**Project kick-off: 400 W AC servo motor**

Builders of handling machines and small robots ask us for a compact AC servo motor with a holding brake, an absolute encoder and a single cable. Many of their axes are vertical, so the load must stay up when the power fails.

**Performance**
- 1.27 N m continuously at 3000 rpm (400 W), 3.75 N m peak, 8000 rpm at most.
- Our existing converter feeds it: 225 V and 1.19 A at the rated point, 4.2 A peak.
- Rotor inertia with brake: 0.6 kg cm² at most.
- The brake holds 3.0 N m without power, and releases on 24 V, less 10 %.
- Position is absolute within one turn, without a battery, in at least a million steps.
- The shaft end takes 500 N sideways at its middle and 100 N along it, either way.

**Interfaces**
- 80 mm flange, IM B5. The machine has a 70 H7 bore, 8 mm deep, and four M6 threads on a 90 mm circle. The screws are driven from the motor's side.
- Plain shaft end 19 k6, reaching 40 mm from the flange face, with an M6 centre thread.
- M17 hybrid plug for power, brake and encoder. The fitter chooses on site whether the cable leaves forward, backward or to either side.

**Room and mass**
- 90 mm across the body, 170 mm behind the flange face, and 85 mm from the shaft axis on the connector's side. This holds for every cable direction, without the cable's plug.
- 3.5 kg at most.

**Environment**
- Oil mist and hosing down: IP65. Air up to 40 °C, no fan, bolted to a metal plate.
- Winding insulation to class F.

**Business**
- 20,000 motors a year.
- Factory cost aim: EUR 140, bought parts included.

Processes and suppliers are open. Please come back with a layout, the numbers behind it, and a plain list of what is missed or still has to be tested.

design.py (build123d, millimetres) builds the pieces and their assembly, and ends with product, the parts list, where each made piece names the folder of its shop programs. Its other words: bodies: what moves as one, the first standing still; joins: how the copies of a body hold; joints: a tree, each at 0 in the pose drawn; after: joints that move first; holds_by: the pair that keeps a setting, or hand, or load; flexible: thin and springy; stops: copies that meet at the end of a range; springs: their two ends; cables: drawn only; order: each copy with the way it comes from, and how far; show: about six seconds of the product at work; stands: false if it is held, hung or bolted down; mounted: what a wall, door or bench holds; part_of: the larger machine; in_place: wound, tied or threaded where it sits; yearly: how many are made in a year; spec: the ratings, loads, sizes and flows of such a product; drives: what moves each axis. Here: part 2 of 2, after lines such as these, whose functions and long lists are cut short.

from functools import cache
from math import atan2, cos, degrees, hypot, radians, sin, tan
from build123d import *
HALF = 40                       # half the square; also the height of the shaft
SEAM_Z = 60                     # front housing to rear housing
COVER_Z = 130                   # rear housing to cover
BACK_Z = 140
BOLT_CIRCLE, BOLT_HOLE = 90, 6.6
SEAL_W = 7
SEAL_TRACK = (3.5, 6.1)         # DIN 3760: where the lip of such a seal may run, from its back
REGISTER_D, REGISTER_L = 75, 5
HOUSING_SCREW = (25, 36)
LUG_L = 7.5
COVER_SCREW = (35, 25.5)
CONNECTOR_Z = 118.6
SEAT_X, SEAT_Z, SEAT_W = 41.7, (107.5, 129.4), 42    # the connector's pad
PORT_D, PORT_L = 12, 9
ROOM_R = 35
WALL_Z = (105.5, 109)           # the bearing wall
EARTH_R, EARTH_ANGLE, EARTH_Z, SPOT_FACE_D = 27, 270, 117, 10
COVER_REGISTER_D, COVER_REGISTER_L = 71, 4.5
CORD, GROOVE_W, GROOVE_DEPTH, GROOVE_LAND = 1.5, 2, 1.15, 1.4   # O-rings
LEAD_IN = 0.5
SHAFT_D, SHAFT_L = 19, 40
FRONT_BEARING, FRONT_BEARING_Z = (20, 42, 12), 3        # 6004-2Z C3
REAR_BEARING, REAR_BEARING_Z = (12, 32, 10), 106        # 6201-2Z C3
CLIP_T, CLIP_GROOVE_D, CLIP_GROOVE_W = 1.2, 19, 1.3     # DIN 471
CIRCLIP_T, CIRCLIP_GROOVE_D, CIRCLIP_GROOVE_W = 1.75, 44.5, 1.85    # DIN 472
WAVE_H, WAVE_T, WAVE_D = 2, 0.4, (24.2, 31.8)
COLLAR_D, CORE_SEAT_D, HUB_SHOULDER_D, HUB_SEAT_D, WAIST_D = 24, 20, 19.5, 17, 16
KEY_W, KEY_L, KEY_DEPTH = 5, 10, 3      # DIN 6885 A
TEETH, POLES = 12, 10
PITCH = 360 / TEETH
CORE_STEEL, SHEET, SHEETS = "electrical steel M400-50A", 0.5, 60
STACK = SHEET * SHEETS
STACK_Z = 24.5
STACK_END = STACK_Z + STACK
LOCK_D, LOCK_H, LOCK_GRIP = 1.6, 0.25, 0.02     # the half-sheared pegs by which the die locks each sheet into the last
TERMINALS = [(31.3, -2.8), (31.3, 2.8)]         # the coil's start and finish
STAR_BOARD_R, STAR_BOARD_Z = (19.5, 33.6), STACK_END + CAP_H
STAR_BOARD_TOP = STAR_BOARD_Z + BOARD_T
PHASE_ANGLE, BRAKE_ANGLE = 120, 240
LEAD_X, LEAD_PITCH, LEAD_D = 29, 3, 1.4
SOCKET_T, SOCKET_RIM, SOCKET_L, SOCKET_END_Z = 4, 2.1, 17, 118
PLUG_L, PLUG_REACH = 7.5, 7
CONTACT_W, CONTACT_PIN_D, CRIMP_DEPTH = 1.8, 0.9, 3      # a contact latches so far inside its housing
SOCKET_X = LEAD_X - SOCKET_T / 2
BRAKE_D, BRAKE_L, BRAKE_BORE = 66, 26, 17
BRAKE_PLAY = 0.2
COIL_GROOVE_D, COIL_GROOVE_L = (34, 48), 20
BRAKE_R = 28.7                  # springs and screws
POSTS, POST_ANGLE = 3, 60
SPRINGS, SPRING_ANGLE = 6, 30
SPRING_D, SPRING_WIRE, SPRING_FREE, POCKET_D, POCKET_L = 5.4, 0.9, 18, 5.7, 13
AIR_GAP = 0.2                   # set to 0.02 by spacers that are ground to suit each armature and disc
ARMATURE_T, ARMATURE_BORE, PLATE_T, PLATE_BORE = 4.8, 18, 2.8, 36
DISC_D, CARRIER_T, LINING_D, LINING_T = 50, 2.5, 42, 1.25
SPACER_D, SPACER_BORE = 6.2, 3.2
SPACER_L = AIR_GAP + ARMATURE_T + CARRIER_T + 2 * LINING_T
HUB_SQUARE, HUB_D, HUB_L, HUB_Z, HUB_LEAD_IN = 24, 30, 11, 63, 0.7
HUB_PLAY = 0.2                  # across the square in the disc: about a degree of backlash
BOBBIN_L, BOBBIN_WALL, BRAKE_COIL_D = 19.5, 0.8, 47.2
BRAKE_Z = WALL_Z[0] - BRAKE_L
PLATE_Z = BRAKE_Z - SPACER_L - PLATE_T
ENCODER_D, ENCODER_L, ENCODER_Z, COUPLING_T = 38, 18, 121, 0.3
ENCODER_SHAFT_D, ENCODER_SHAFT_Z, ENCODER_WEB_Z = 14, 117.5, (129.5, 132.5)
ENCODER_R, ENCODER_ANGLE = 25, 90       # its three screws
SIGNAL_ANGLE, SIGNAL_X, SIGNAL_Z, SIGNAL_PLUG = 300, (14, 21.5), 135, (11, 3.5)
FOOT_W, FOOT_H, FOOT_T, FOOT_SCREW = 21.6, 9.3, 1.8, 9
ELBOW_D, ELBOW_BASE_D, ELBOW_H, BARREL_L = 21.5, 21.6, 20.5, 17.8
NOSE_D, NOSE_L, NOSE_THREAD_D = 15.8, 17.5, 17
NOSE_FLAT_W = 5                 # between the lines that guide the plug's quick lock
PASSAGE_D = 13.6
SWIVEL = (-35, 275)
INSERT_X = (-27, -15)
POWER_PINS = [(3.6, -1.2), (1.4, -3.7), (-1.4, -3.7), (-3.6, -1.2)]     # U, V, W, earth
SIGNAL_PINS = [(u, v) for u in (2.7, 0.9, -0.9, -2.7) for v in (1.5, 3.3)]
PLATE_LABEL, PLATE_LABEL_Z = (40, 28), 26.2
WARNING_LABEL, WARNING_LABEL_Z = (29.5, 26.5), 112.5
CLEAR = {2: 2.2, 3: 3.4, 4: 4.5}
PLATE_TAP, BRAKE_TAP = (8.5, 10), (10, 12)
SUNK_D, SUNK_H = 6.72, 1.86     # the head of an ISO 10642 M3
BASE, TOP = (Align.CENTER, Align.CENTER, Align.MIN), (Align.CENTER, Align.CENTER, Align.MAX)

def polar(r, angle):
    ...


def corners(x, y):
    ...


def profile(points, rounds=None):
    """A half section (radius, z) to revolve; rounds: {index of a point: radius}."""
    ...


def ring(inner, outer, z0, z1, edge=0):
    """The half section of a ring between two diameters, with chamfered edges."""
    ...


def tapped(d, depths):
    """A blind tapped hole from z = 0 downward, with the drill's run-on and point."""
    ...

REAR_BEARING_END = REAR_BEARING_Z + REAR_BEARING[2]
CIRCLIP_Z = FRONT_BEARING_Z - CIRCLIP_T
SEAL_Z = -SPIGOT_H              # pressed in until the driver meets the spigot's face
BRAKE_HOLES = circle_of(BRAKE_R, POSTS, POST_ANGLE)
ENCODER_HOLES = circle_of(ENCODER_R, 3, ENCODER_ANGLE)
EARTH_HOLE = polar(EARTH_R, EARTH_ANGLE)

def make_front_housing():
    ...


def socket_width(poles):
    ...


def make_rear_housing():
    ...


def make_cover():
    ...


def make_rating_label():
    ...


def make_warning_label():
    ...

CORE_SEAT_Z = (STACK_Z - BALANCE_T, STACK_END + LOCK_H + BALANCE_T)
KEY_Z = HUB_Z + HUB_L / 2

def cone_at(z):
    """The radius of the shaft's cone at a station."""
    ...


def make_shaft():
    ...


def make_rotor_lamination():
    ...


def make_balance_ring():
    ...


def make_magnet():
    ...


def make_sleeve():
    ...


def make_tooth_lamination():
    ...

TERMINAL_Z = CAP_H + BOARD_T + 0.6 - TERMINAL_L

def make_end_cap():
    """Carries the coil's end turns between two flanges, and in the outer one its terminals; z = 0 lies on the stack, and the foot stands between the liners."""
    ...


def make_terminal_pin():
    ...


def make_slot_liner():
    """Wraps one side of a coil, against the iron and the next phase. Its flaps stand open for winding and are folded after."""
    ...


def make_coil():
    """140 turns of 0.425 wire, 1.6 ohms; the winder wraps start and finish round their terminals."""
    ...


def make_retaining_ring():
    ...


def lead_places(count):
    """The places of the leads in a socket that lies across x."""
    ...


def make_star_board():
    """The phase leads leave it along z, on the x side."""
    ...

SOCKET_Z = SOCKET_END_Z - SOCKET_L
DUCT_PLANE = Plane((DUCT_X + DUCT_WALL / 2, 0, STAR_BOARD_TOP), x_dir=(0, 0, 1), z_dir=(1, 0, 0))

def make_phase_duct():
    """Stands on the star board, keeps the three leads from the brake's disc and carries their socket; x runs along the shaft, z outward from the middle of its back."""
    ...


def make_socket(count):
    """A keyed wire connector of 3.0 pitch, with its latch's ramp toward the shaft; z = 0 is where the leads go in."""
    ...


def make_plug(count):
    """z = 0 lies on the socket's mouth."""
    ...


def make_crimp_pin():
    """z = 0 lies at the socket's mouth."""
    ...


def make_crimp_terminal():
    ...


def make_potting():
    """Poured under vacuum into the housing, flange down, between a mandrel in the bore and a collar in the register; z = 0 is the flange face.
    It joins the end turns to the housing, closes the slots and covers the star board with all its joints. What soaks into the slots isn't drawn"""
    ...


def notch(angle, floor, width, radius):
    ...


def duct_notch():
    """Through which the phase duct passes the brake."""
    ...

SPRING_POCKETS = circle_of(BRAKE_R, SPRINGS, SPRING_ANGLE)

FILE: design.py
def brake_body_outline():
    """With a bed for the coil's socket, and under it a slot for its two leads."""
    with BuildSketch() as body:
        Circle((BRAKE_D - BRAKE_PLAY) / 2)
        add(duct_notch(), mode=Mode.SUBTRACT)
        add(notch(BRAKE_ANGLE, SOCKET_X, socket_width(2) + 0.7, 0.3), mode=Mode.SUBTRACT)
        add(notch(BRAKE_ANGLE, COIL_GROOVE_D[1] / 2 - 2, 4, 1), mode=Mode.SUBTRACT)
    return body.sketch


def brake_body_blank(stock=0):
    """The magnet body as sintered, with stock on its pole face at z = 0."""
    (inner, outer), r, bore = (d / 2 for d in COIL_GROOVE_D), (BRAKE_D - BRAKE_PLAY) / 2, BRAKE_BORE / 2
    with BuildPart() as body:
        revolve(profile([(bore, -stock), (inner, -stock), (inner, COIL_GROOVE_L), (outer, COIL_GROOVE_L), (outer, -stock), (r, -stock), (r, BRAKE_L - LEAD_IN),
                         (r - 0.2, BRAKE_L - LEAD_IN), (r - 0.2 - LEAD_IN, BRAKE_L), (bore, BRAKE_L)]), Axis.Z)
        extrude(brake_body_outline(), BRAKE_L, both=True, mode=Mode.INTERSECT)
    return body.part


def make_brake_body():
    with BuildPart() as body:
        add(brake_body_blank())
        with Locations(*SPRING_POCKETS):
            Cylinder(POCKET_D / 2, POCKET_L, align=BASE, mode=Mode.SUBTRACT)
        with Locations(*BRAKE_HOLES):
            with Locations(Rotation(180, 0, 0)):
                add(tapped(3, PLATE_TAP), mode=Mode.SUBTRACT)
            with Locations((0, 0, BRAKE_L)):
                add(tapped(4, BRAKE_TAP), mode=Mode.SUBTRACT)
    return body.part


def make_bobbin():
    bore, rim, t = COIL_GROOVE_D[0] / 2 + 0.15, COIL_GROOVE_D[1] / 2 - 0.3, BOBBIN_WALL
    with BuildPart() as bobbin:
        revolve(profile([(bore + 0.2, 0), (rim, 0), (rim, t - 0.1), (bore + t + 0.15, t), (bore + t + 0.15, BOBBIN_L - t), (rim, BOBBIN_L - t + 0.1), (rim, BOBBIN_L),
                         (bore + 0.3, BOBBIN_L), (bore, BOBBIN_L - 0.5)]), Axis.Z)
    return bobbin.part


def make_brake_coil():
    """1080 turns of 0.265 wire: 44 ohms, 13 W at 24 V."""
    with BuildPart() as coil:
        revolve(ring(COIL_GROOVE_D[0] + 2 * BOBBIN_WALL + 0.6, BRAKE_COIL_D, BOBBIN_WALL, BOBBIN_L - BOBBIN_WALL), Axis.Z)
    return coil.part


def make_brake_spring():
    with BuildPart() as spring:
        revolve(ring(SPRING_D - 2 * SPRING_WIRE, SPRING_D, 0, POCKET_L + AIR_GAP), Axis.Z)
    return spring.part


def rim_corners(plate):
    """Where notches leave the rim of a brake plate; the rim's own seam lies on x."""
    return [v for v in plate.vertices() if Vector(v).length > BRAKE_D / 2 - 0.6 and abs(v.Y) > 0.1]


def armature_face():
    with BuildSketch() as plate:
        Circle(BRAKE_D / 2 - 0.5)
        add(duct_notch(), mode=Mode.SUBTRACT)
        with PolarLocations(BRAKE_R + 3, POSTS, POST_ANGLE):
            SlotCenterToCenter(6, SPACER_D + 0.2, mode=Mode.SUBTRACT)
        fillet(rim_corners(plate), 1)
        Circle(ARMATURE_BORE / 2, mode=Mode.SUBTRACT)
    return plate.sketch


def make_armature():
    with BuildPart() as armature:
        extrude(armature_face(), ARMATURE_T)
    return armature.part


def counterplate_face():
    with BuildSketch() as plate:
        Circle(BRAKE_D / 2 - 0.2)
        add(duct_notch(), mode=Mode.SUBTRACT)
        fillet(rim_corners(plate), 1.5)
        Circle(PLATE_BORE / 2, mode=Mode.SUBTRACT)
    return plate.sketch


def make_counterplate():
    with BuildPart() as plate:
        extrude(counterplate_face(), PLATE_T)
        with Locations(*BRAKE_HOLES), Locations(Rotation(180, 0, 0)):
            CounterSinkHole(CLEAR[3] / 2, SUNK_D / 2, counter_sink_angle=90)
    return plate.part


def make_spacer():
    with BuildPart() as spacer:
        revolve(ring(SPACER_BORE, SPACER_D, 0, SPACER_L), Axis.Z)
    return spacer.part


def carrier_face():
    with BuildSketch() as carrier:
        Circle(DISC_D / 2)
        RectangleRounded(HUB_SQUARE + HUB_PLAY, HUB_SQUARE + HUB_PLAY, CARRIER_T, rotation=45, mode=Mode.SUBTRACT)
    return carrier.sketch


def make_friction_disc():
    """The metal carrier, which takes the torque from the hub and has a lining bonded to each face."""
    with BuildPart() as disc:
        extrude(carrier_face(), CARRIER_T)
    return disc.part


def make_lining():
    with BuildPart() as lining:
        revolve(ring(LINING_D, DISC_D, 0, LINING_T), Axis.Z)
    return lining.part


def drive_square():
    """The hub's square with turned corners; the key lies toward one of them."""
    with BuildSketch() as square:
        Rectangle(HUB_SQUARE, HUB_SQUARE, rotation=45)
        Circle(HUB_D / 2, mode=Mode.INTERSECT)
    return square.sketch


def hub_bore(stock=0):
    """The hub's bore, and its keyway with the standard's round corners."""
    with BuildSketch() as bore:
        Circle(HUB_SEAT_D / 2 - stock)
        RectangleRounded(HUB_SEAT_D / 2 + 2.3, KEY_W + 0.04, 0.3, align=(Align.MIN, Align.CENTER))
    return bore.sketch


def make_brake_hub(stock=0):
    """Slides onto its key and is bonded, so that it carries no hoop stress. The lead-in runs all round, along the flats too."""
    bore, land = HUB_SEAT_D / 2, 0.15
    with BuildPart() as hub:
        extrude(drive_square(), HUB_L - HUB_LEAD_IN)
        with BuildSketch(Plane.XY.offset(HUB_L - HUB_LEAD_IN)):
            add(drive_square())
            offset(amount=-land)
        extrude(amount=HUB_LEAD_IN, taper=45)
        revolve(profile([(0, 0), (bore + LEAD_IN, 0), (bore + 0.1, LEAD_IN - 0.1), (0, LEAD_IN - 0.1)]), Axis.Z, mode=Mode.SUBTRACT)
        extrude(hub_bore(stock), HUB_L, mode=Mode.SUBTRACT)
    return hub.part


# ======== Encoder: a bought unit

def make_encoder_case():
    """With its spring coupling, which holds it against turning and gives way to the shaft; z = 0 lies on the wall's bosses."""
    r, top, bore = ENCODER_D / 2, COUPLING_T + ENCODER_L, ENCODER_SHAFT_D / 2 + 0.05
    neck = ENCODER_WEB_Z[1] - ENCODER_Z + 0.05
    with BuildPart() as case:
        with BuildSketch():
            Circle(r - 2)
            with PolarLocations(ENCODER_R - 5, 3, ENCODER_ANGLE):
                SlotCenterToCenter(10, 7)
            with Locations(*ENCODER_HOLES):
                Circle(CLEAR[3] / 2, mode=Mode.SUBTRACT)
            Circle(bore, mode=Mode.SUBTRACT)
        extrude(amount=COUPLING_T)
        revolve(profile([(bore, COUPLING_T), (r - 5, COUPLING_T), (r - 5, 1.5), (r, 1.5), (r, top), (4.5, top), (4.5, neck), (bore, neck)], {4: 1}), Axis.Z)
        with Locations((0, 0, SIGNAL_Z - ENCODER_Z)), PolarLocations(SIGNAL_X[0], 1, SIGNAL_ANGLE):
            Box(r, *SIGNAL_PLUG, align=(Align.MIN, Align.CENTER, Align.CENTER), mode=Mode.SUBTRACT)
    return case.part


def make_encoder_shaft():
    """z = 0 is the flange face."""
    mouth, (floor, top), r = ENCODER_SHAFT_Z, ENCODER_WEB_Z, ENCODER_SHAFT_D / 2
    with BuildPart() as shaft:
        revolve(profile([(cone_at(mouth) + 0.3, mouth), (r, mouth), (r, top), (CLEAR[4] / 2, top), (CLEAR[4] / 2, floor), (cone_at(floor), floor),
                         (cone_at(mouth + 0.3), mouth + 0.3)]), Axis.Z)
    return shaft.part


def make_signal_plug():
    """Keyed, with a shell that joins the pairs' screens to the encoder's case; z = 0 is its middle."""
    with BuildPart() as plug:
        with Locations((SIGNAL_X[0], 0)):
            Box(SIGNAL_X[1] - SIGNAL_X[0], *SIGNAL_PLUG, align=(Align.MIN, Align.CENTER, Align.CENTER))
        chamfer(plug.edges().group_by(Axis.X)[0], 0.3)
    return plug.part


# ======== Connector: a bought unit

SLEEVE_D, SLEEVE_Z = 16.4, 4        # the elbow's neck in the foot
FOOT_SEAL_D = 14.5


def make_connector_foot():
    with BuildPart() as foot:
        with BuildSketch():
            RectangleRounded(FOOT_W, FOOT_W, 1.5)
        extrude(amount=FOOT_H)
        revolve(profile([(FOOT_W / 2 + 0.2, FOOT_H), (FOOT_W / 2 + 2, FOOT_T + 1), (FOOT_W, FOOT_T + 1), (FOOT_W, FOOT_H)]), Axis.Z, mode=Mode.SUBTRACT)
        with Locations(*[(x, y, FOOT_T) for x, y in corners(FOOT_SCREW, FOOT_SCREW)]):
            Cylinder(2.6, FOOT_H, align=BASE, mode=Mode.SUBTRACT)
            Hole(CLEAR[2] / 2)
            with Locations((0, 0, 3.3)):
                Cylinder(3, FOOT_H, align=BASE, mode=Mode.SUBTRACT)
        with Locations(*[(x, y, FOOT_T) for x, y in corners(FOOT_SCREW + 2.6, FOOT_SCREW + 2.6)]):
            Box(5.2, 5.2, FOOT_H, align=BASE, mode=Mode.SUBTRACT)
        Hole(PORT_D / 2)
        revolve(ring(0, SLEEVE_D + 0.1, SLEEVE_Z, FOOT_H), Axis.Z, mode=Mode.SUBTRACT)
        revolve(ring(FOOT_SEAL_D, FOOT_SEAL_D + 2 * GROOVE_W, 0, GROOVE_DEPTH), Axis.Z, mode=Mode.SUBTRACT)
    return foot.part


BARREL_PLANE = Plane((0, 0, ELBOW_H), x_dir=(0, 1, 0), z_dir=(-1, 0, 0))       # z runs toward the nose
MITRE = [(-12, -10), (-1, 1.2), (3, 1.4), (4.6, 2.8), (4, 3.7), (2.4, 3.8), (3.6, 5.1), (7.5, 5.3), (13, 11)]     # the hooked seam, from the barrel's axis
GRIP_GROOVES = [(-38, 4.7), (-12, 10.3), (12, 15.2), (38, 18)]      # angle round the barrel, length


def elbow_skin(less=0):
    with BuildPart() as skin:
        with BuildSketch(BARREL_PLANE):
            Circle(ELBOW_D / 2 - less)
        extrude(amount=ELBOW_D, both=True)
        with BuildSketch():
            Circle(ELBOW_BASE_D / 2 - less)
            Rectangle(BARREL_L, ELBOW_BASE_D, align=(Align.MAX, Align.CENTER))
        extrude(amount=2 * ELBOW_H, mode=Mode.INTERSECT)
        with Locations((0, 0, FOOT_H)):
            Cone(ELBOW_BASE_D / 2 - 0.1 - less, ELBOW_D / 2 - 0.4 - less, ELBOW_H - FOOT_H, align=BASE)
    return skin.part


@cache
def elbow_shell():
    """Both halves of the elbow, with the grip grooves, the seam and the way for the leads."""
    with BuildPart() as seam:
        extrude(above_mitre(-0.15), ELBOW_D, both=True)
        extrude(above_mitre(0.15), ELBOW_D, both=True, mode=Mode.SUBTRACT)
        add(elbow_skin(0.4), mode=Mode.SUBTRACT)
    with BuildPart() as elbow:
        add(elbow_skin())
        add(seam.part, mode=Mode.SUBTRACT)
        with Locations((-10.3, 0, FOOT_H + 0.3)):
            Box(4.6, 9, 1.8, align=BASE)
        for angle, length in GRIP_GROOVES:
            with BuildSketch(BARREL_PLANE.offset(BARREL_L - 1.1)):
                with Locations(polar(ELBOW_D / 2 + 0.1, -angle), polar(ELBOW_D / 2 + 0.1, 180 + angle)):
                    Circle(0.35)
            extrude(amount=-length, mode=Mode.SUBTRACT)
        with Locations((0, 0, SLEEVE_Z)):
            Cylinder(SLEEVE_D / 2, FOOT_H - SLEEVE_Z, align=BASE)
        Cylinder(PASSAGE_D / 2 - 0.3, ELBOW_H, align=BASE, mode=Mode.SUBTRACT)
        with BuildSketch(BARREL_PLANE.offset(-PASSAGE_D / 2)):
            Circle(PASSAGE_D / 2)
        extrude(amount=BARREL_L + PASSAGE_D, mode=Mode.SUBTRACT)
    return elbow.part


def above_mitre(shift=0):
    with BuildSketch(Plane.XZ.shift_origin((0, 0, ELBOW_H))) as side:
        Polygon((-ELBOW_D, -ELBOW_D), (MITRE[0][0], -ELBOW_D), *MITRE, (MITRE[-1][0], ELBOW_D), (-ELBOW_D, ELBOW_D), align=None)
        if shift:
            offset(amount=-shift, kind=Kind.INTERSECTION)
    return side.sketch


def make_connector_elbow():
    with BuildPart() as elbow:
        add(elbow_shell())
        extrude(above_mitre(), ELBOW_D, both=True, mode=Mode.SUBTRACT)
    return elbow.part


def make_connector_barrel():
    with BuildPart() as barrel:
        add(elbow_shell())
        extrude(above_mitre(), ELBOW_D, both=True, mode=Mode.INTERSECT)
    return barrel.part


def make_connector_nose():
    """M17 x 1 with quick-lock lugs; z = 0 lies on the barrel's end. The thread is drawn as rings"""
    r, crest, start = NOSE_D / 2, NOSE_THREAD_D / 2 - 0.2, 6.3
    thread = [p for k in range(6) for p in ((r - 0.2, start + k), (crest, start + k + 0.4), (crest, start + k + 0.55), (r - 0.2, start + k + 0.9))]
    with BuildPart() as nose:
        revolve(profile([(PASSAGE_D / 2, 0), (r + 0.1, 0), (r + 0.1, start - 0.3), *thread, (r, start + 6.2), (r, NOSE_L - 0.9), (r - 0.7, NOSE_L), (PASSAGE_D / 2, NOSE_L)]), Axis.Z)
        with BuildSketch(Plane.XY.offset(2.7)):
            Circle(r + 0.9)
            Circle(r, mode=Mode.SUBTRACT)
            with BuildSketch(mode=Mode.INTERSECT):
                with PolarLocations(r, 4):
                    Rectangle(4, 8.5)
        extrude(amount=1.6)
        with BuildSketch(Plane.XY.offset(start - 1)):
            Circle(r + 0.6)
            Circle(r, mode=Mode.SUBTRACT)
        extrude(amount=0.7)
        with BuildSketch(Plane.XY.offset(start + 6.5)):
            with PolarLocations(r - 0.4, 2):
                with Locations((0, NOSE_FLAT_W / 2), (0, -NOSE_FLAT_W / 2)):
                    Rectangle(0.6, 0.3)
        extrude(amount=NOSE_L, mode=Mode.SUBTRACT)
    return nose.part


def make_contact_insert():
    with BuildPart() as insert:
        Cylinder(PASSAGE_D / 2, INSERT_X[1] - INSERT_X[0], align=BASE)
        for pins, d in ((POWER_PINS, 1), (SIGNAL_PINS, 0.6)):
            with Locations(*[(-u, -v) for u, v in pins]):
                Hole(d / 2)
    return insert.part


def make_contact(d):
    with BuildPart() as pin:
        with Locations((0, 0, -1)):
            Cylinder(d / 2, INSERT_X[1] - INSERT_X[0] + 7, align=BASE)
        chamfer(pin.edges().sort_by(Axis.Z)[-1], d / 4)
    return pin.part


# ======== Standard parts

def make_screw(d, length, head_d, key):
    """ISO 4762."""
    with BuildPart() as screw:
        revolve(profile([(0, -length), (0.38 * d, -length), (d / 2, 0.12 * d - length), (d / 2, 0), (head_d / 2, 0), (head_d / 2, 0.9 * d), (0.45 * head_d, d), (0, d)]), Axis.Z)
        with BuildSketch(Plane.XY.offset(d)):
            RegularPolygon(key / 2, 6, major_radius=False)
        extrude(amount=-0.55 * d, mode=Mode.SUBTRACT)
    return screw.part


def make_countersunk_screw():
    """ISO 10642 M3 x 20."""
    with BuildPart() as screw:
        revolve(profile([(0, -20), (1.2, -20), (1.5, -19.7), (1.5, -SUNK_H), (SUNK_D / 2, 0), (0, 0)]), Axis.Z)
        with BuildSketch():
            RegularPolygon(1, 6, major_radius=False)
        extrude(amount=-1.2, mode=Mode.SUBTRACT)
    return screw.part


def make_bearing_ring(size, outer):
    bore, outside, width = size
    shoulder = bore + 0.32 * (outside - bore)
    with BuildPart() as race:
        revolve(ring(shoulder + 0.6, outside, 0, width, 0.3) if outer else ring(bore, shoulder, 0, width, 0.3), Axis.Z)
    return race.part


def make_o_ring(bore):
    with BuildPart() as seal:
        Torus((bore + CORD) / 2, CORD / 2)
    return seal.part


def make_shaft_seal():
    r, lip = FRONT_BEARING[1] / 2 + 0.1, SHAFT_D / 2     # its rubber case is 0.2 over the seat
    edge, tip = sum(SEAL_TRACK) / 2, SEAL_TRACK[1]
    with BuildPart() as seal:
        revolve(profile([(lip + 0.6, 0), (r, 0), (r, SEAL_W - 0.5), (r - 0.3, SEAL_W), (r - 1.6, SEAL_W), (r - 1.6, 1.5), (lip + 2.2, 1.5), (lip + 2.6, tip),
                         (lip + 0.8, tip), (lip - 0.2, edge + 0.2), (lip - 0.2, edge - 0.2), (lip + 1, 1.5)]), Axis.Z)
    return seal.part


def make_snap_ring():
    with BuildPart() as clip:
        with BuildSketch():
            with Locations((-0.6, 0)):
                Circle(CLIP_GROOVE_D / 2 + 2)
            with Locations((11.4, 2.6), (11.4, -2.6)):
                Circle(2.1)
                Circle(1, mode=Mode.SUBTRACT)
            Circle(CLIP_GROOVE_D / 2, mode=Mode.SUBTRACT)
            Rectangle(CLIP_GROOVE_D, 1.4, align=(Align.MIN, Align.CENTER), mode=Mode.SUBTRACT)
        extrude(amount=CLIP_T)
    return clip.part


def make_circlip():
    r = CIRCLIP_GROOVE_D / 2
    with BuildPart() as clip:
        with BuildSketch():
            Circle(r)
            with Locations((0.9, 0)):
                Circle(r - 3.2, mode=Mode.SUBTRACT)
            with PolarLocations(r - 3.2, 2, -20, 80):
                Circle(2.6)
                Circle(1.25, mode=Mode.SUBTRACT)
            Polygon((0, 0), polar(2 * r, -14), polar(2 * r, 14), align=None, mode=Mode.SUBTRACT)
        extrude(amount=CIRCLIP_T)
    return clip.part


def make_wave_washer():
    """Three waves, drawn 0.1 into the faces that it presses."""
    rise = (WAVE_H + 0.2 - WAVE_T) / 2
    rims = [Edge.make_spline([Vector(*polar(d / 2, a), rise - 0.1 + rise * cos(radians(3 * a))) for a in range(0, 360, 15)], periodic=True) for d in WAVE_D]
    with BuildPart() as washer:
        add(Solid.extrude(Face.make_surface_from_curves(*rims), Vector(0, 0, WAVE_T)))
    return washer.part


def make_key():
    with BuildPart() as key:
        with BuildSketch(Plane.YZ):
            SlotOverall(KEY_L, KEY_W, rotation=90)
        extrude(amount=KEY_W)
    return key.part


LUG_T, LUG_REACH, WASHER_T = 0.8, 12, 0.5


def make_spring_washer():
    """DIN 137 M4, pressed flat."""
    with BuildPart() as washer:
        revolve(ring(4.3, 9, 0, WASHER_T), Axis.Z)
    return washer.part


def make_earth_lug():
    with BuildPart() as lug:
        with BuildSketch():
            Circle(4)
            Rectangle(LUG_REACH, 3, align=(Align.MIN, Align.CENTER))
            Circle(2.15, mode=Mode.SUBTRACT)
        extrude(amount=LUG_T)
        with BuildSketch(Plane.YZ.offset(LUG_REACH)):
            with Locations((0, 1.6)):
                Circle(1.55)
        extrude(amount=-5)
    return lug.part


# ======== Places

MOTOR = Plane((0, 0, HALF), x_dir=(0, 1, 0), z_dir=(1, 0, 0)).location
CONNECTOR = Plane((CONNECTOR_Z, SEAT_X, HALF), x_dir=(1, 0, 0), z_dir=(0, 1, 0)).location
BARREL = CONNECTOR * BARREL_PLANE.location
OVER = Rotation(180, 0, 0)
TOOTH_ANGLES = [PITCH / 2 + k * PITCH for k in range(TEETH)]
BOBBIN_Z = BRAKE_Z + COIL_GROOVE_L - BOBBIN_L
CARRIER_Z = PLATE_Z + PLATE_T + LINING_T
EARTH_WAY = EARTH_ANGLE + 90


def at(z, xy=(0, 0), turn=0):
    return MOTOR * Location((*xy, z), turn)


def point(x, y, z):
    """From the motor's coordinates to the product's."""
    return [round(v, 3) for v in (z, x, y + HALF)]


def way(x, y, z):
    return [round(v, 4) for v in (z, x, y)]


if __name__ == "__main__":
    tooth, cap, liner, coil, hoop = make_tooth_lamination(), make_end_cap(), make_slot_liner(), make_coil(), make_retaining_ring()
    core, magnet, balance, spring, spacer = make_rotor_lamination(), make_magnet(), make_balance_ring(), make_brake_spring(), make_spacer()
    m4x16, m4x20, m4x12 = (make_screw(4, length, 7, 3) for length in (16, 20, 12))
    m3x6, m2x6, m3x20, terminal_pin, lining = make_screw(3, 6, 5.5, 2.5), make_screw(2, 6, 3.8, 1.5), make_countersunk_screw(), make_terminal_pin(), make_lining()
    power_pin, signal_pin, crimp_pin, terminal = make_contact(1), make_contact(0.6), make_crimp_pin(), make_crimp_terminal()
    assembly = Compound(children=[
        at(0) * make_front_housing(),  # Front housing-1
        at(SEAM_Z) * make_rear_housing(),  # Rear housing-1
        at(COVER_Z) * make_cover(),  # Cover-1
        *[at(SEAM_Z + LUG_L, xy) * m4x16 for xy in corners(*HOUSING_SCREW)],  # Housing screw
        *[at(BACK_Z, xy) * m4x20 for xy in corners(*COVER_SCREW)],  # Cover screw
        at(SEAM_Z - REGISTER_L + GROOVE_LAND + GROOVE_W / 2) * make_o_ring(72.5),  # Housing seal-1
        at(COVER_Z - COVER_REGISTER_L + GROOVE_LAND + GROOVE_W / 2) * make_o_ring(68.5),  # Cover seal-1
        Location((PLATE_LABEL_Z, 0, 2 * HALF)) * make_rating_label(),  # Rating label-1
        Location((WARNING_LABEL_Z, 0, 2 * HALF)) * make_warning_label(),  # Warning label-1
        at(SEAL_Z) * make_shaft_seal(),  # Shaft seal-1
        at(FRONT_BEARING_Z) * make_bearing_ring(FRONT_BEARING, True),  # Front bearing outer-1
        at(FRONT_BEARING_Z) * make_bearing_ring(FRONT_BEARING, False),  # Front bearing inner-1
        at(CIRCLIP_Z) * make_circlip(),  # Circlip-1
        at(REAR_BEARING_Z) * make_bearing_ring(REAR_BEARING, True),  # Rear bearing outer-1
        at(REAR_BEARING_Z) * make_bearing_ring(REAR_BEARING, False),  # Rear bearing inner-1
        at(REAR_BEARING_END) * make_wave_washer(),  # Wave washer-1
        at(0) * make_shaft(),  # Shaft-1
        at(FRONT_BEARING_Z - CLIP_T) * make_snap_ring(),  # Snap ring-1
        *[at(STACK_Z + k * SHEET) * core for k in range(SHEETS)],  # Rotor lamination
        *[at(z) * balance for z in (CORE_SEAT_Z[0], STACK_END + LOCK_H)],  # Balance ring
        *[at(STACK_Z, turn=k * 360 / POLES) * magnet for k in range(POLES)],  # Magnet
        at(CORE_SEAT_Z[0]) * make_sleeve(),  # Magnet sleeve-1
        *[at(STACK_Z + k * SHEET, turn=a) * tooth for a in TOOTH_ANGLES for k in range(SHEETS)],  # Tooth lamination
        *[place * cap for a in TOOTH_ANGLES for place in (at(STACK_Z, turn=a) * OVER, at(STACK_END, turn=a))],  # End cap
        *[at(STACK_Z + STACK / 2, turn=a) * Rotation(flip, 0, 0) * liner for a in TOOTH_ANGLES for flip in (0, 180)],  # Slot liner
        *[at(STACK_END + TERMINAL_Z, turn=a) * Location(xy) * terminal_pin for a in TOOTH_ANGLES for xy in TERMINALS],  # Terminal pin
        *[at(STACK_Z + STACK / 2, turn=a) * coil for a in TOOTH_ANGLES],  # Coil
        *[place * hoop for place in (at(STACK_Z) * OVER, at(STACK_END))],  # Retaining ring
        at(STAR_BOARD_Z, turn=PHASE_ANGLE) * make_star_board(),  # Star board-1
        at(0, turn=PHASE_ANGLE) * DUCT_PLANE.location * make_phase_duct(),  # Phase duct-1
        at(SOCKET_Z, turn=PHASE_ANGLE) * make_socket(3),  # Phase socket-1
        at(SOCKET_END_Z, turn=PHASE_ANGLE) * make_plug(3),  # Phase plug-1
        *[at(SOCKET_END_Z, turn=PHASE_ANGLE) * Location(xy) * crimp_pin for xy in lead_places(3)],  # Phase pin
        *[at(SOCKET_END_Z, turn=PHASE_ANGLE) * Location(xy) * terminal for xy in lead_places(3)],  # Phase terminal
        at(0) * make_potting(),  # Stator potting-1
        at(KEY_Z, (HUB_SEAT_D / 2 - KEY_DEPTH, 0)) * make_key(),  # Hub key-1
        at(HUB_Z) * make_brake_hub(),  # Brake hub-1
        at(CARRIER_Z) * make_friction_disc(),  # Friction disc-1
        *[at(z) * lining for z in (CARRIER_Z - LINING_T, CARRIER_Z + CARRIER_T)],  # Brake lining
        at(BRAKE_Z) * make_brake_body(),  # Brake body-1
        at(BOBBIN_Z) * make_bobbin(),  # Brake bobbin-1
        at(BOBBIN_Z) * make_brake_coil(),  # Brake coil-1
        *[at(BRAKE_Z - AIR_GAP, xy) * spring for xy in SPRING_POCKETS],  # Brake spring

        at(BRAKE_Z - AIR_GAP - ARMATURE_T) * make_armature(),  # Armature-1
        *[at(BRAKE_Z - SPACER_L, xy) * spacer for xy in BRAKE_HOLES],  # Brake spacer
        at(PLATE_Z) * make_counterplate(),  # Counterplate-1
        *[at(PLATE_Z, xy) * OVER * m3x20 for xy in BRAKE_HOLES],  # Counterplate screw
        *[at(WALL_Z[1], xy) * m4x12 for xy in BRAKE_HOLES],  # Brake screw
        at(SOCKET_Z, turn=BRAKE_ANGLE) * make_socket(2),  # Brake socket-1
        at(SOCKET_END_Z, turn=BRAKE_ANGLE) * make_plug(2),  # Brake plug-1
        *[at(SOCKET_END_Z, turn=BRAKE_ANGLE) * Location(xy) * crimp_pin for xy in lead_places(2)],  # Brake pin
        *[at(SOCKET_END_Z, turn=BRAKE_ANGLE) * Location(xy) * terminal for xy in lead_places(2)],  # Brake terminal
        at(ENCODER_Z) * make_encoder_case(),  # Encoder case-1
        at(0) * make_encoder_shaft(),  # Encoder shaft-1
        at(ENCODER_WEB_Z[1]) * m4x12,  # Encoder shaft screw-1
        *[at(ENCODER_Z + COUPLING_T, xy) * m3x6 for xy in ENCODER_HOLES],  # Encoder screw
        at(SIGNAL_Z, turn=SIGNAL_ANGLE) * make_signal_plug(),  # Signal plug-1
        at(EARTH_Z, EARTH_HOLE, EARTH_WAY) * make_earth_lug(),  # Earth lug-1
        at(EARTH_Z + LUG_T, EARTH_HOLE) * make_spring_washer(),  # Earth washer-1
        at(EARTH_Z + LUG_T + WASHER_T, EARTH_HOLE) * make_screw(4, 8, 7, 3),  # Earth screw-1
        CONNECTOR * Location((0, 0, GROOVE_DEPTH / 2)) * make_o_ring(15),  # Connector seal-1
        CONNECTOR * make_connector_foot(),  # Connector foot-1
        CONNECTOR * make_connector_elbow(),  # Connector elbow-1
        CONNECTOR * make_connector_barrel(),  # Connector barrel-1
        BARREL * Location((0, 0, BARREL_L)) * make_connector_nose(),  # Connector nose-1
        BARREL * Location((0, 0, -INSERT_X[1])) * make_contact_insert(),  # Contact insert-1
        *[BARREL * Location((-u, -v, -INSERT_X[1])) * power_pin for u, v in POWER_PINS],  # Power contact
        *[BARREL * Location((-u, -v, -INSERT_X[1])) * signal_pin for u, v in SIGNAL_PINS],  # Signal contact
        *[CONNECTOR * Location((x, y, FOOT_T)) * m2x6 for x, y in corners(FOOT_SCREW, FOOT_SCREW)],  # Connector screw
    ])

PAINT = "#6b7176 paint"
RECEPTACLE = "M17 hybrid angled rotatable receptacle, 4 + 8 poles with screen ferrule, 630 V 14 A, IP67, 125 C"
ENCODER = "absolute encoder AS22DQC, 22 bit, DRIVE-CLiQ, 24 V 0.1 A, 120 C, with own bearings, 1:10 cone and spring coupling"
BEARING_6004, BEARING_6201 = (f"deep-groove ball bearing {size}-2Z C3, greased for life, 150 C" for size in (6004, 6201))
PHASE_SOCKET, PHASE_PLUG, BRAKE_SOCKET, BRAKE_PLUG = (f"keyed wire {half} with crimp contacts, 3.0 pitch, {count} poles, 600 V 5 A, 125 C"
                                                      for count in (3, 2) for half in ("socket", "plug"))


def made(name, material, finish, **more):
    return {name: {"folder": name.lower().replace(" ", "_"), "material": material, "finish": finish, **more}}


def copies(name, count, first=1):
    return [f"{name}-{k}" for k in range(first, first + count)]


def put(names, direction, travel):
    return {"put": [names] if isinstance(names, str) else names, "from": direction, "travel": travel}


AHEAD, BEHIND, ABOVE, ASIDE = [-1, 0, 0], [1, 0, 0], [0, 0, 1], [0, 1, 0]
STACKS = [copies("Tooth lamination", SHEETS, k * SHEETS + 1) for k in range(TEETH)]
CORE = copies("Rotor lamination", SHEETS)
CONTACTS = copies("Power contact", 4) + copies("Signal contact", 8)
SWIVELLING = ["Connector elbow-1", "Connector barrel-1", "Connector nose-1", "Contact insert-1", *CONTACTS]


def tooth_joins(k):
    stack, winding = STACKS[k], f"Coil-{k + 1}"
    (front, back), liners, pins = (copies(name, 2, 2 * k + 1) for name in ("End cap", "Slot liner", "Terminal pin"))
    return [*[[a, b, "press"] for a, b in zip(stack, stack[1:])], [front, stack[0], "glue"], [back, stack[-1], "glue"],
            *[[winding, other, "glue"] for other in (front, back, *liners, "Stator potting-1")], ["Retaining ring-1", stack[0], "glue"], ["Retaining ring-2", stack[-1], "glue"],
            *[join for pin in pins for join in ([pin, back, "press"], [pin, winding, "solder"], [pin, "Star board-1", "solder"])], [stack[0], "Front housing-1", "glue"]]


def pack(sheets):
    """What the stamping die does: it presses each sheet onto the last, and the pack leaves it as one."""
    return [{"put": sheets[:1]}, *[put(sheet, BEHIND, 5) for sheet in sheets[1:]]]


def tooth_steps(k):
    (front, back), (left, right), pins = (copies(name, 2, 2 * k + 1) for name in ("End cap", "Slot liner", "Terminal pin"))
    return {"group": f"tooth {k + 1}", "steps": [
        *pack(STACKS[k]), put(left, way(*polar(1, TOOTH_ANGLES[k] + 90), 0), 12), put(right, way(*polar(1, TOOTH_ANGLES[k] - 90), 0), 12),
        put(front, AHEAD, 10), put(back, BEHIND, 10), put(pins, BEHIND, 10), {"put": [f"Coil-{k + 1}"], "in_place": "wound"}]}


def lead(d, finish, through):
    return {"d": d, "finish": finish, "through": [[body, point(*p), way(*direction)] for body, p, direction in through]}


def turned_to(angle, p, direction):
    """A point of a lead and its direction there, in a frame whose x lies at that angle."""
    return "frame", *(tuple(Vector(v).rotate(Axis.Z, angle)) for v in (p, direction))


def from_contact(u, v):
    """From a contact's crimp, round the elbow and down through the port."""
    x, z = SEAT_X + ELBOW_H, CONNECTOR_Z
    return [("elbow", (x + v, u, z + INSERT_X[1] + 1), (0, 0, 1)), ("elbow", (x + v, u, z - 10), (0, 0, 1)), ("elbow", (x - 10, u, z + v), (-1, 0, 0)),
            ("frame", (ROOM_R + 1, u, z + v), (-1, 0, 0))]


def into_plug(angle, place, side, height):
    """From a run round the encoder room at that height, down into a plug; side: the way of the run, 1 or -1."""
    (x, y), top = place, SOCKET_END_Z + PLUG_L
    return [turned_to(angle, (x, y - side * (height - top), height), (0, side, 0)), turned_to(angle, (x, y, top), (0, 0, -1)), turned_to(angle, (x, y, top - CRIMP_DEPTH), (0, 0, -1))]


def phase_lead(k, finish):
    """With a third of a turn round the encoder room: slack for the swivel and for pulling the plug."""
    (u, v), r, height = POWER_PINS[k], 30.9 - 1.7 * k, 134 - 1.7 * k
    return lead(LEAD_D, finish, [*from_contact(u, v), turned_to(20, (r, 0, CONNECTOR_Z + v), (0, 1, 0)), turned_to(50, (r, 0, height - 8), (0, 0.7, 0.7)),
                                 turned_to(80, (r, 0, height), (0, 1, 0)), *into_plug(PHASE_ANGLE, lead_places(3)[k], 1, height)])


def duct_lead(k, finish):
    """Soldered into the star board on the bench, and drawn from its top face up."""
    return lead(LEAD_D, finish, [turned_to(PHASE_ANGLE, (*lead_places(3)[k], z), (0, 0, 1)) for z in (STAR_BOARD_TOP, SOCKET_Z + CRIMP_DEPTH)])


def earth_lead():
    """With a loop on the bearing wall, under the phase leads: it has the most slack of all, so that the swivel never pulls on it."""
    r, (ex, ey), (wx, wy) = 31.4, EARTH_HOLE, polar(1, EARTH_WAY)
    middle, bend, turn, floor = 27.5, 5, 10, WALL_Z[1] + 1.5
    loop = [((middle - bend, 0, floor), (0, 1, 0)), ((middle, bend, floor), (1, 0, 0)), ((middle + bend, 0, floor), (0, -1, 0))]
    round_room = [*[turned_to(turn, *stage) for stage in loop], turned_to(-15, *loop[-1]), turned_to(-45, (r, 0, CONNECTOR_Z + POWER_PINS[3][1]), (0, -1, 0))]
    return lead(LEAD_D, "green plastic", [*from_contact(*POWER_PINS[3]), *round_room, ("frame", (ex + LUG_REACH * wx, ey + LUG_REACH * wy, EARTH_Z + 1.6), (-wx, -wy, 0))])


def signal_pair(k, finish):
    """A screened twisted pair, with a loop under the cover: slack for the swivel and for pulling the plug."""
    (u, low), (_, high) = SIGNAL_PINS[2 * k:2 * k + 2]
    (x, y), bend = (SIGNAL_X[1], (1 - k) * LEAD_PITCH), 4.9 + 2 * k
    r, turn = hypot(x, y + bend) + bend, degrees(atan2(y + bend, x))
    rise = min(CONNECTOR_Z + (low + high) / 2 + ROOM_R + 1 - r, SIGNAL_Z - 7)
    return lead(1.6, finish, [*from_contact(u, (low + high) / 2), ("frame", (r, u, rise), (0, 0, 1)), turned_to(-18, (r, 0, SIGNAL_Z), (0, -1, 0)),
                              turned_to(SIGNAL_ANGLE + turn, (r, 0, SIGNAL_Z), (0, -1, 0)), turned_to(SIGNAL_ANGLE, (x, y, SIGNAL_Z), (-1, 0, 0))])


def brake_lead(k, finish):
    (u, v), height = SIGNAL_PINS[6 + k], 130.5 - 1.2 * (1 - k)
    return lead(0.8, finish, [*from_contact(u, v), turned_to(-20, (32, 0, CONNECTOR_Z + v), (0, -1, 0)), turned_to(-45, (31.5, 0, CONNECTOR_Z + v), (0, -1, 0)),
                              turned_to(-90, (LEAD_X + 1, 0, height), (0, -1, 0)), *into_plug(BRAKE_ANGLE, lead_places(2)[k], -1, height)])


def brake_coil_lead(k, finish):
    (x, y), coil = lead_places(2)[k], BRAKE_COIL_D / 2 - 0.6
    return lead(0.8, finish, [turned_to(BRAKE_ANGLE, *stage) for stage in (((x, y, SOCKET_Z + CRIMP_DEPTH), (0, 0, -1)), ((x, y, SOCKET_Z - 4), (0, 0, -1)),
                                                                           ((coil, y / 2, SOCKET_Z - 10), (-1, 0, 0)))])


def connector_screw(k):
    """All four are driven straight: the rear two as the elbow stands, the front two with it swung round by 180 degrees."""
    sx, sz = corners(1, -1)[k]
    return put(f"Connector screw-{k + 1}", ASIDE, 35) if sx > 0 else {"put": [f"Connector screw-{k + 1}"], "path": [[0, 6.5, 0], [0, 0, 8 * sz]]}


product = {
    "name": "AC servo motor, 80 mm flange, 400 W, with brake and absolute encoder",
    "yearly": 20000,
    "pieces": {
        # The motor is painted as a whole, screw heads and elbow too, with flange face, spigot and shaft masked; each casting lists that coat
        **made("Front housing", "aluminium A380", PAINT),
        **made("Rear housing", "aluminium A380", PAINT),
        **made("Cover", "aluminium A380", PAINT),
        **made("Rating label", "PET", "white plastic"),
        **made("Warning label", "PET", "#aeb2b5 plastic"),
        **made("Shaft", "steel C45", "steel"),
        # Both cores are stamped from strip that comes with its insulating varnish on both faces
        **made("Rotor lamination", CORE_STEEL, "steel"),
        **made("Tooth lamination", CORE_STEEL, "steel"),
        **made("Balance ring", "aluminium 5052-H32", "aluminium"),
        **made("End cap", "PBT-GF30 V0", "black plastic"),
        **made("Slot liner", "PET", "#e8e0c8 plastic", set=True),       # DMD, polyester film between polyester fleeces, class F
        **made("Retaining ring", "PBT-GF30 V0", "black plastic"),
        **made("Star board", "FR4", "green plastic"),
        **made("Phase duct", "PBT-GF30 V0", "black plastic"),
        **made("Brake hub", "sintered steel", "steel"),
        **made("Friction disc", "aluminium 5052-H32", "#55524c anodised aluminium"),
        **made("Brake body", "sintered steel", "blackened steel"),  # soft magnetic iron
        **made("Brake bobbin", "PBT-GF30 V0", "black plastic"),
        **made("Brake spring", "spring steel", "steel"),
        **made("Armature", "steel DC01", "steel"),
        **made("Brake spacer", "sintered steel", "steel"),
        **made("Counterplate", "steel DC01", "steel"),
        # All screws but the earth screw go in with threadlocker, which no join names
        "Housing screw": {"bought": "ISO4762 M4x16", "finish": PAINT},
        "Cover screw": {"bought": "ISO4762 M4x20", "finish": PAINT},
        "Counterplate screw": {"bought": "ISO10642 M3x20"},
        "Brake screw": {"bought": "ISO4762 M4x12"},
        "Encoder shaft screw": {"bought": "ISO4762 M4x12"},
        "Encoder screw": {"bought": "ISO4762 M3x6"},
        "Earth screw": {"bought": "ISO4762 M4x8"},
        "Earth washer": {"bought": "DIN137 M4"},
        "Connector screw": {"bought": "ISO4762 M2x6", "finish": PAINT},
        "Housing seal": {"bought": "ORING 72.5x1.5", "material": "rubber FKM"},
        "Cover seal": {"bought": "ORING 68.5x1.5", "material": "rubber FKM"},
        "Connector seal": {"bought": "ORING 15x1.5", "material": "rubber FKM"},
        "Shaft seal": {"bought": "radial shaft seal 19x42x7", "material": "rubber FKM", "finish": "black rubber", "grams": 12},
        "Front bearing outer": {"bought": BEARING_6004, "material": "bearing steel 100Cr6", "finish": "steel", "grams": 47},
        "Front bearing inner": {"bought": BEARING_6004, "material": "bearing steel 100Cr6", "finish": "steel", "grams": 22},
        "Rear bearing outer": {"bought": BEARING_6201, "material": "bearing steel 100Cr6", "finish": "steel", "grams": 27},
        "Rear bearing inner": {"bought": BEARING_6201, "material": "bearing steel 100Cr6", "finish": "steel", "grams": 10},
        "Wave washer": {"bought": "bearing preload wave washer for a 32 bore, 89 N at 2 high", "material": "spring steel", "finish": "blackened steel", "grams": 1, "flexible": True},
        "Snap ring": {"bought": "circlip DIN 471 20x1.2", "material": "spring steel", "finish": "blackened steel", "grams": 1.3, "flexible": True},
        "Circlip": {"bought": "circlip DIN 472 42x1.75", "material": "spring steel", "finish": "blackened steel", "grams": 5.4, "flexible": True},
        "Hub key": {"bought": "parallel key DIN 6885 A 5x5x10", "material": "steel C45", "finish": "steel", "grams": 1.8},
        "Magnet": {"bought": "NdFeB magnet N42SH 29.5x8.2x2.7, nickel plated", "material": "NdFeB", "finish": "nickel", "grams": 4.6},
        "Magnet sleeve": {"bought": "glass-fibre banding tape 0.3, resin-impregnated", "material": "fabric", "finish": "#c9c08a plastic", "grams": 2},     # cures to a stiff laminate
        "Coil": {"bought": "enamelled copper wire 0.425, class 180, 140 turns", "material": "copper", "finish": "copper", "grams": 16.7},
        "Terminal pin": {"bought": "tinned square terminal post 0.64x0.64x7", "material": "phosphor bronze", "finish": "tin", "grams": 0.03},
        "Stator potting": {"bought": "filled epoxy potting resin, class F", "material": "resin", "finish": "#7a4a22 plastic", "grams": 75},
        "Brake coil": {"bought": "enamelled copper wire 0.265, class 180, 1080 turns, 24 V 13 W", "material": "copper", "finish": "copper", "grams": 70},
        "Brake lining": {"bought": "holding-brake friction ring 50x42x1.25, resin-bonded, static friction 0.4 or more on steel, 250 C", "material": "phenolic laminate",
                         "finish": "#5a4030 plastic", "grams": 1.4},
        "Phase socket": {"bought": PHASE_SOCKET, "material": "PBT-GF30", "finish": "black plastic", "grams": 0.7},
        "Phase pin": {"bought": PHASE_SOCKET, "material": "phosphor bronze", "finish": "gold", "grams": 0.1},
        "Phase plug": {"bought": PHASE_PLUG, "material": "PBT-GF30", "finish": "black plastic", "grams": 0.6},
        "Phase terminal": {"bought": PHASE_PLUG, "material": "phosphor bronze", "finish": "gold", "grams": 0.1},
        "Brake socket": {"bought": BRAKE_SOCKET, "material": "PBT-GF30", "finish": "black plastic", "grams": 0.5},
        "Brake pin": {"bought": BRAKE_SOCKET, "material": "phosphor bronze", "finish": "gold", "grams": 0.1},
        "Brake plug": {"bought": BRAKE_PLUG, "material": "PBT-GF30", "finish": "black plastic", "grams": 0.4},
        "Brake terminal": {"bought": BRAKE_PLUG, "material": "phosphor bronze", "finish": "gold", "grams": 0.1},
        "Encoder case": {"bought": ENCODER, "material": "aluminium 6061-T6", "finish": "aluminium", "grams": 50},
        "Encoder shaft": {"bought": ENCODER, "material": "stainless steel 303", "finish": "steel", "grams": 12},
        "Signal plug": {"bought": "keyed screened encoder plug, 6 poles, 50 V 1 A, 125 C", "material": "PPS-GF40", "finish": "white plastic", "grams": 0.5},
        "Earth lug": {"bought": "ring terminal DIN 46234 4-1", "material": "copper", "finish": "tin", "grams": 0.7},
        "Connector foot": {"bought": RECEPTACLE, "material": "zinc", "finish": PAINT, "grams": 12},
        "Connector elbow": {"bought": RECEPTACLE, "material": "zinc", "finish": PAINT, "grams": 24},
        "Connector barrel": {"bought": RECEPTACLE, "material": "zinc", "finish": PAINT, "grams": 23},
        "Connector nose": {"bought": RECEPTACLE, "material": "brass C360", "finish": "nickel", "grams": 8},
        "Contact insert": {"bought": RECEPTACLE, "material": "PBT-GF30", "finish": "black plastic", "grams": 2.5},
        "Power contact": {"bought": RECEPTACLE, "material": "brass C360", "finish": "gold", "grams": 0.15},
        "Signal contact": {"bought": RECEPTACLE, "material": "brass C360", "finish": "gold", "grams": 0.05},
    },
    "bodies": {
        "frame": ["Front housing-1"],
        # The friction disc turns with the hub but floats along it by half the air gap
        "rotor": ["Shaft-1", "Snap ring-1", "Front bearing inner-1", "Rear bearing inner-1", *CORE, *copies("Balance ring", 2), *copies("Magnet", POLES), "Magnet sleeve-1",
                  "Hub key-1", "Brake hub-1", "Friction disc-1", *copies("Brake lining", 2), "Encoder shaft-1", "Encoder shaft screw-1"],
        "armature": ["Armature-1"],
        "elbow": SWIVELLING,
    },
    "joins": [
        *[join for k in range(TEETH) for join in tooth_joins(k)],
        *[[a, b, "press"] for a, b in zip(CORE, CORE[1:])],
        *[[piece, "Shaft-1", "press"] for piece in (*CORE, *copies("Balance ring", 2), "Front bearing inner-1", "Rear bearing inner-1")],
        # Each magnet is bonded to its flat along the whole core; only its other glued faces are listed
        *[[magnet, other, "glue"] for magnet in copies("Magnet", POLES) for other in ("Balance ring-1", "Magnet sleeve-1")],
        *[[disc, "Magnet sleeve-1", "glue"] for disc in copies("Balance ring", 2)],
        *[["Stator potting-1", other, "glue"] for other in ("Front housing-1", *copies("Retaining ring", 2), "Star board-1", "Phase duct-1")],
        ["Phase socket-1", "Phase duct-1", "glue"], ["Brake socket-1", "Brake body-1", "glue"],
        ["Snap ring-1", "Shaft-1", "snap"], ["Circlip-1", "Front housing-1", "snap"], ["Shaft seal-1", "Front housing-1", "press"],
        ["Rating label-1", "Front housing-1", "glue"], ["Warning label-1", "Rear housing-1", "glue"],
        ["Brake coil-1", "Brake bobbin-1", "glue"], ["Brake bobbin-1", "Brake body-1", "glue"], ["Brake hub-1", "Shaft-1", "glue"],
        *[[lining, "Friction disc-1", "glue"] for lining in copies("Brake lining", 2)],
        # The plugs latch as sold; their barbs aren't drawn
        ["Phase plug-1", "Phase socket-1", "press"], ["Brake plug-1", "Brake socket-1", "press"], ["Signal plug-1", "Encoder case-1", "press"],
    ],
    "joints": [
        {"name": "brake", "type": "slide", "on": "frame", "moves": "armature", "at": point(0, 0, BRAKE_Z), "axis": BEHIND, "range": [0, AIR_GAP]},
        {"name": "shaft", "type": "hinge", "on": "frame", "moves": "rotor", "at": point(0, 0, FRONT_BEARING_Z), "axis": BEHIND, "after": {"brake": AIR_GAP}},
        {"name": "swivel", "type": "hinge", "on": "frame", "moves": "elbow", "at": point(SEAT_X + FOOT_H, 0, CONNECTOR_Z), "axis": ASIDE, "range": SWIVEL,
         "holds_by": ["Connector foot-1", "Connector elbow-1"]},     # friction and end stops are inside the bought unit
    ],
    "stops": [{"joint": "brake", "at": 0, "between": ["Armature-1", "Brake lining-2"]}, {"joint": "brake", "at": AIR_GAP, "between": ["Armature-1", "Brake body-1"]}],
    "springs": [{"copy": f"Brake spring-{k + 1}", "from": ["armature", point(x, y, BRAKE_Z - AIR_GAP)], "to": ["frame", point(x, y, BRAKE_Z + POCKET_L)]}
                for k, (x, y) in enumerate(SPRING_POCKETS)],
    "drives": [{"joint": "shaft", "by": ["Coil-1", "Magnet-1"], "rated": 1.27, "peak": 3.75, "speed": 48000, "brake": True}],
    # Rails, all from the drive in the cabinet, which fuses them and guards the winding by a thermal model, by one hybrid cable to the M17 connector:
    #   U V W   inverter, 225 V, 1.19 A rated, 4.2 A peak, cut by its safe torque off: contacts 1-3 > three 0.5 mm2 leads > phase plug and socket > duct > star board > twelve coils
    #   earth   contact 4 > 0.5 mm2 lead > lug and screw in the rear housing
    #   24 V    encoder supply, 0.1 A, and DRIVE-CLiQ out and in: three twisted pairs, their screens on the receptacle's ferrule and the encoder's case > signal plug > encoder
    #   24 V    brake output with its suppressor, 0.54 A: two 0.14 mm2 leads > brake plug and socket > brake coil; without it the springs hold the shaft
    # All leads are insulated with ETFE, 155 C. With 90 W of losses on its flange plate the housing comes to 100 C at 40 C; encoder and plugs bear 120 C.
    "cables": [
        *[run(k, colour + " plastic") for k, colour in enumerate(("brown", "black", "grey")) for run in (phase_lead, duct_lead)], earth_lead(),
        *[signal_pair(k, colour + " plastic") for k, colour in enumerate(("white", "purple", "orange"))],
        *[run(k, colour + " plastic") for k, colour in enumerate(("red", "blue")) for run in (brake_lead, brake_coil_lead)],
    ],
    "order": [
        {"put": ["Front housing-1"]},
        {"group": "stator", "steps": [
            *[step for k in range(TEETH) for step in (tooth_steps(k), put(f"@tooth {k + 1}", BEHIND, 55))], put("Retaining ring-1", AHEAD, 15), put("Retaining ring-2", BEHIND, 15),
            # The three leads are soldered into the board while both its sides are free; the terminals are soldered from above
            {"group": "lead-out", "steps": [{"put": ["Star board-1"]}, put("Phase duct-1", BEHIND, 10), put(["Phase socket-1", *copies("Phase pin", 3)], BEHIND, 15)]},
            put("@lead-out", BEHIND, 10)]},
        put("@stator", BEHIND, 55),     # into the bare, heated housing, clocked by its duct
        {"put": ["Stator potting-1"], "in_place": "poured"},
        # The front bearing goes into the cured, cold housing, pushed on its outer ring; it is changed from the flange side, with the stator left alone
        put(["Front bearing outer-1", "Front bearing inner-1"], AHEAD, 60), put("Circlip-1", AHEAD, 50),
        {"group": "rear end", "steps": [
            {"put": ["Shaft-1"]}, put("Balance ring-1", BEHIND, 110), {"group": "core", "steps": pack(CORE)}, put("@core", BEHIND, 110),
            *[put(f"Magnet-{k + 1}", way(*polar(1, k * 360 / POLES), 0), 10) for k in range(POLES)], put("Balance ring-2", BEHIND, 80), {"put": ["Magnet sleeve-1"], "in_place": "wound"},
            put("Hub key-1", ASIDE, 10), put("Brake hub-1", BEHIND, 70),
            {"group": "brake", "steps": [
                {"put": ["Brake body-1"]},
                {"group": "brake winding", "steps": [{"put": ["Brake bobbin-1"]}, {"put": ["Brake coil-1"], "in_place": "wound"}]}, put("@brake winding", AHEAD, 25),
                put(["Brake socket-1", *copies("Brake pin", 2)], way(*polar(1, BRAKE_ANGLE), 0), 10),
                put(copies("Brake spring", SPRINGS), AHEAD, 20), put(copies("Brake spacer", POSTS), AHEAD, 15), put("Armature-1", AHEAD, 15),
                {"group": "disc", "steps": [{"put": ["Friction disc-1"]}, put("Brake lining-1", AHEAD, 5), put("Brake lining-2", BEHIND, 5)]},
                put("@disc", AHEAD, 15), put("Counterplate-1", AHEAD, 15), put(copies("Counterplate screw", POSTS), AHEAD, 25)]},     # with the disc on a centring mandrel
            put("@brake", BEHIND, 70),      # onto the hub in plain view, released by 24 V at its socket, so that the disc is free to find the square
            put(["Rear bearing outer-1", "Rear bearing inner-1"], BEHIND, 30),
            {"group": "rear shell", "steps": [{"put": ["Rear housing-1"]}, put("Wave washer-1", AHEAD, 70), put("Housing seal-1", AHEAD, 10)]},
            put("@rear shell", BEHIND, 80), put(copies("Brake screw", POSTS), BEHIND, 40)]},
        # A tubular anvil stands under the front bearing's inner ring. A rod through it, in the shaft's M6 centre, keeps the magnets off the bore
        # and draws the journal in up to the collar, so that neither the balls nor the encoder's cone carry the force of the fit
        put("@rear end", BEHIND, 165), put("Snap ring-1", AHEAD, 50), put(copies("Housing screw", 4), BEHIND, 20), put("Shaft seal-1", AHEAD, 45),
        # The leads' other ends pass the port, and latch into their plugs in the open encoder room
        put("Connector seal-1", ASIDE, 10), put(["Connector foot-1", *SWIVELLING], ASIDE, 15), *map(connector_screw, range(4)),
        put("Earth lug-1", BEHIND, 25), put("Earth washer-1", BEHIND, 25), put("Earth screw-1", BEHIND, 30),
        put(["Phase plug-1", *copies("Phase terminal", 3)], BEHIND, 25), put(["Brake plug-1", *copies("Brake terminal", 2)], BEHIND, 25),
        put(["Encoder case-1", "Encoder shaft-1"], BEHIND, 20), put("Encoder shaft screw-1", BEHIND, 25), put(copies("Encoder screw", 3), BEHIND, 25),
        put("Signal plug-1", way(*polar(1, SIGNAL_ANGLE), 0), 10),
        {"group": "lid", "steps": [{"put": ["Cover-1"]}, put("Cover seal-1", AHEAD, 10)]}, put("@lid", BEHIND, 20), put(copies("Cover screw", 4), BEHIND, 25),
        put(["Rating label-1", "Warning label-1"], ABOVE, 10),
    ],
    "part_of": "machine or robot axis", "stands": False, "mounted": ["Front housing-1"],
    "show": [
        {"move": {"swivel": 90}, "seconds": 0.8}, {"move": {"brake": AIR_GAP}, "seconds": 0.3}, {"move": {"shaft": 1440}, "seconds": 2.2},
        {"move": {"shaft": 1350}, "seconds": 0.5}, {"move": {"shaft": 0}, "seconds": 1.5}, {"move": {"brake": 0}, "seconds": 0.3}, {"move": {"swivel": 0}, "seconds": 0.8},
    ],
    "spec": {"grams": 3000, "size": [183, None, 80], "volts": 225, "watts": 400, "ip": 65, "mates": [["Front housing-1", f"PCD {BOLT_CIRCLE}"], ["Shaft-1", "M6"]],
             "loads": [{"joint": "shaft", "newton_metres": 3.75}, {"on": "Shaft-1", "newtons": 500, "way": [0, 0, -1], "at": point(0, 0, -SHAFT_L / 2)}]},
}
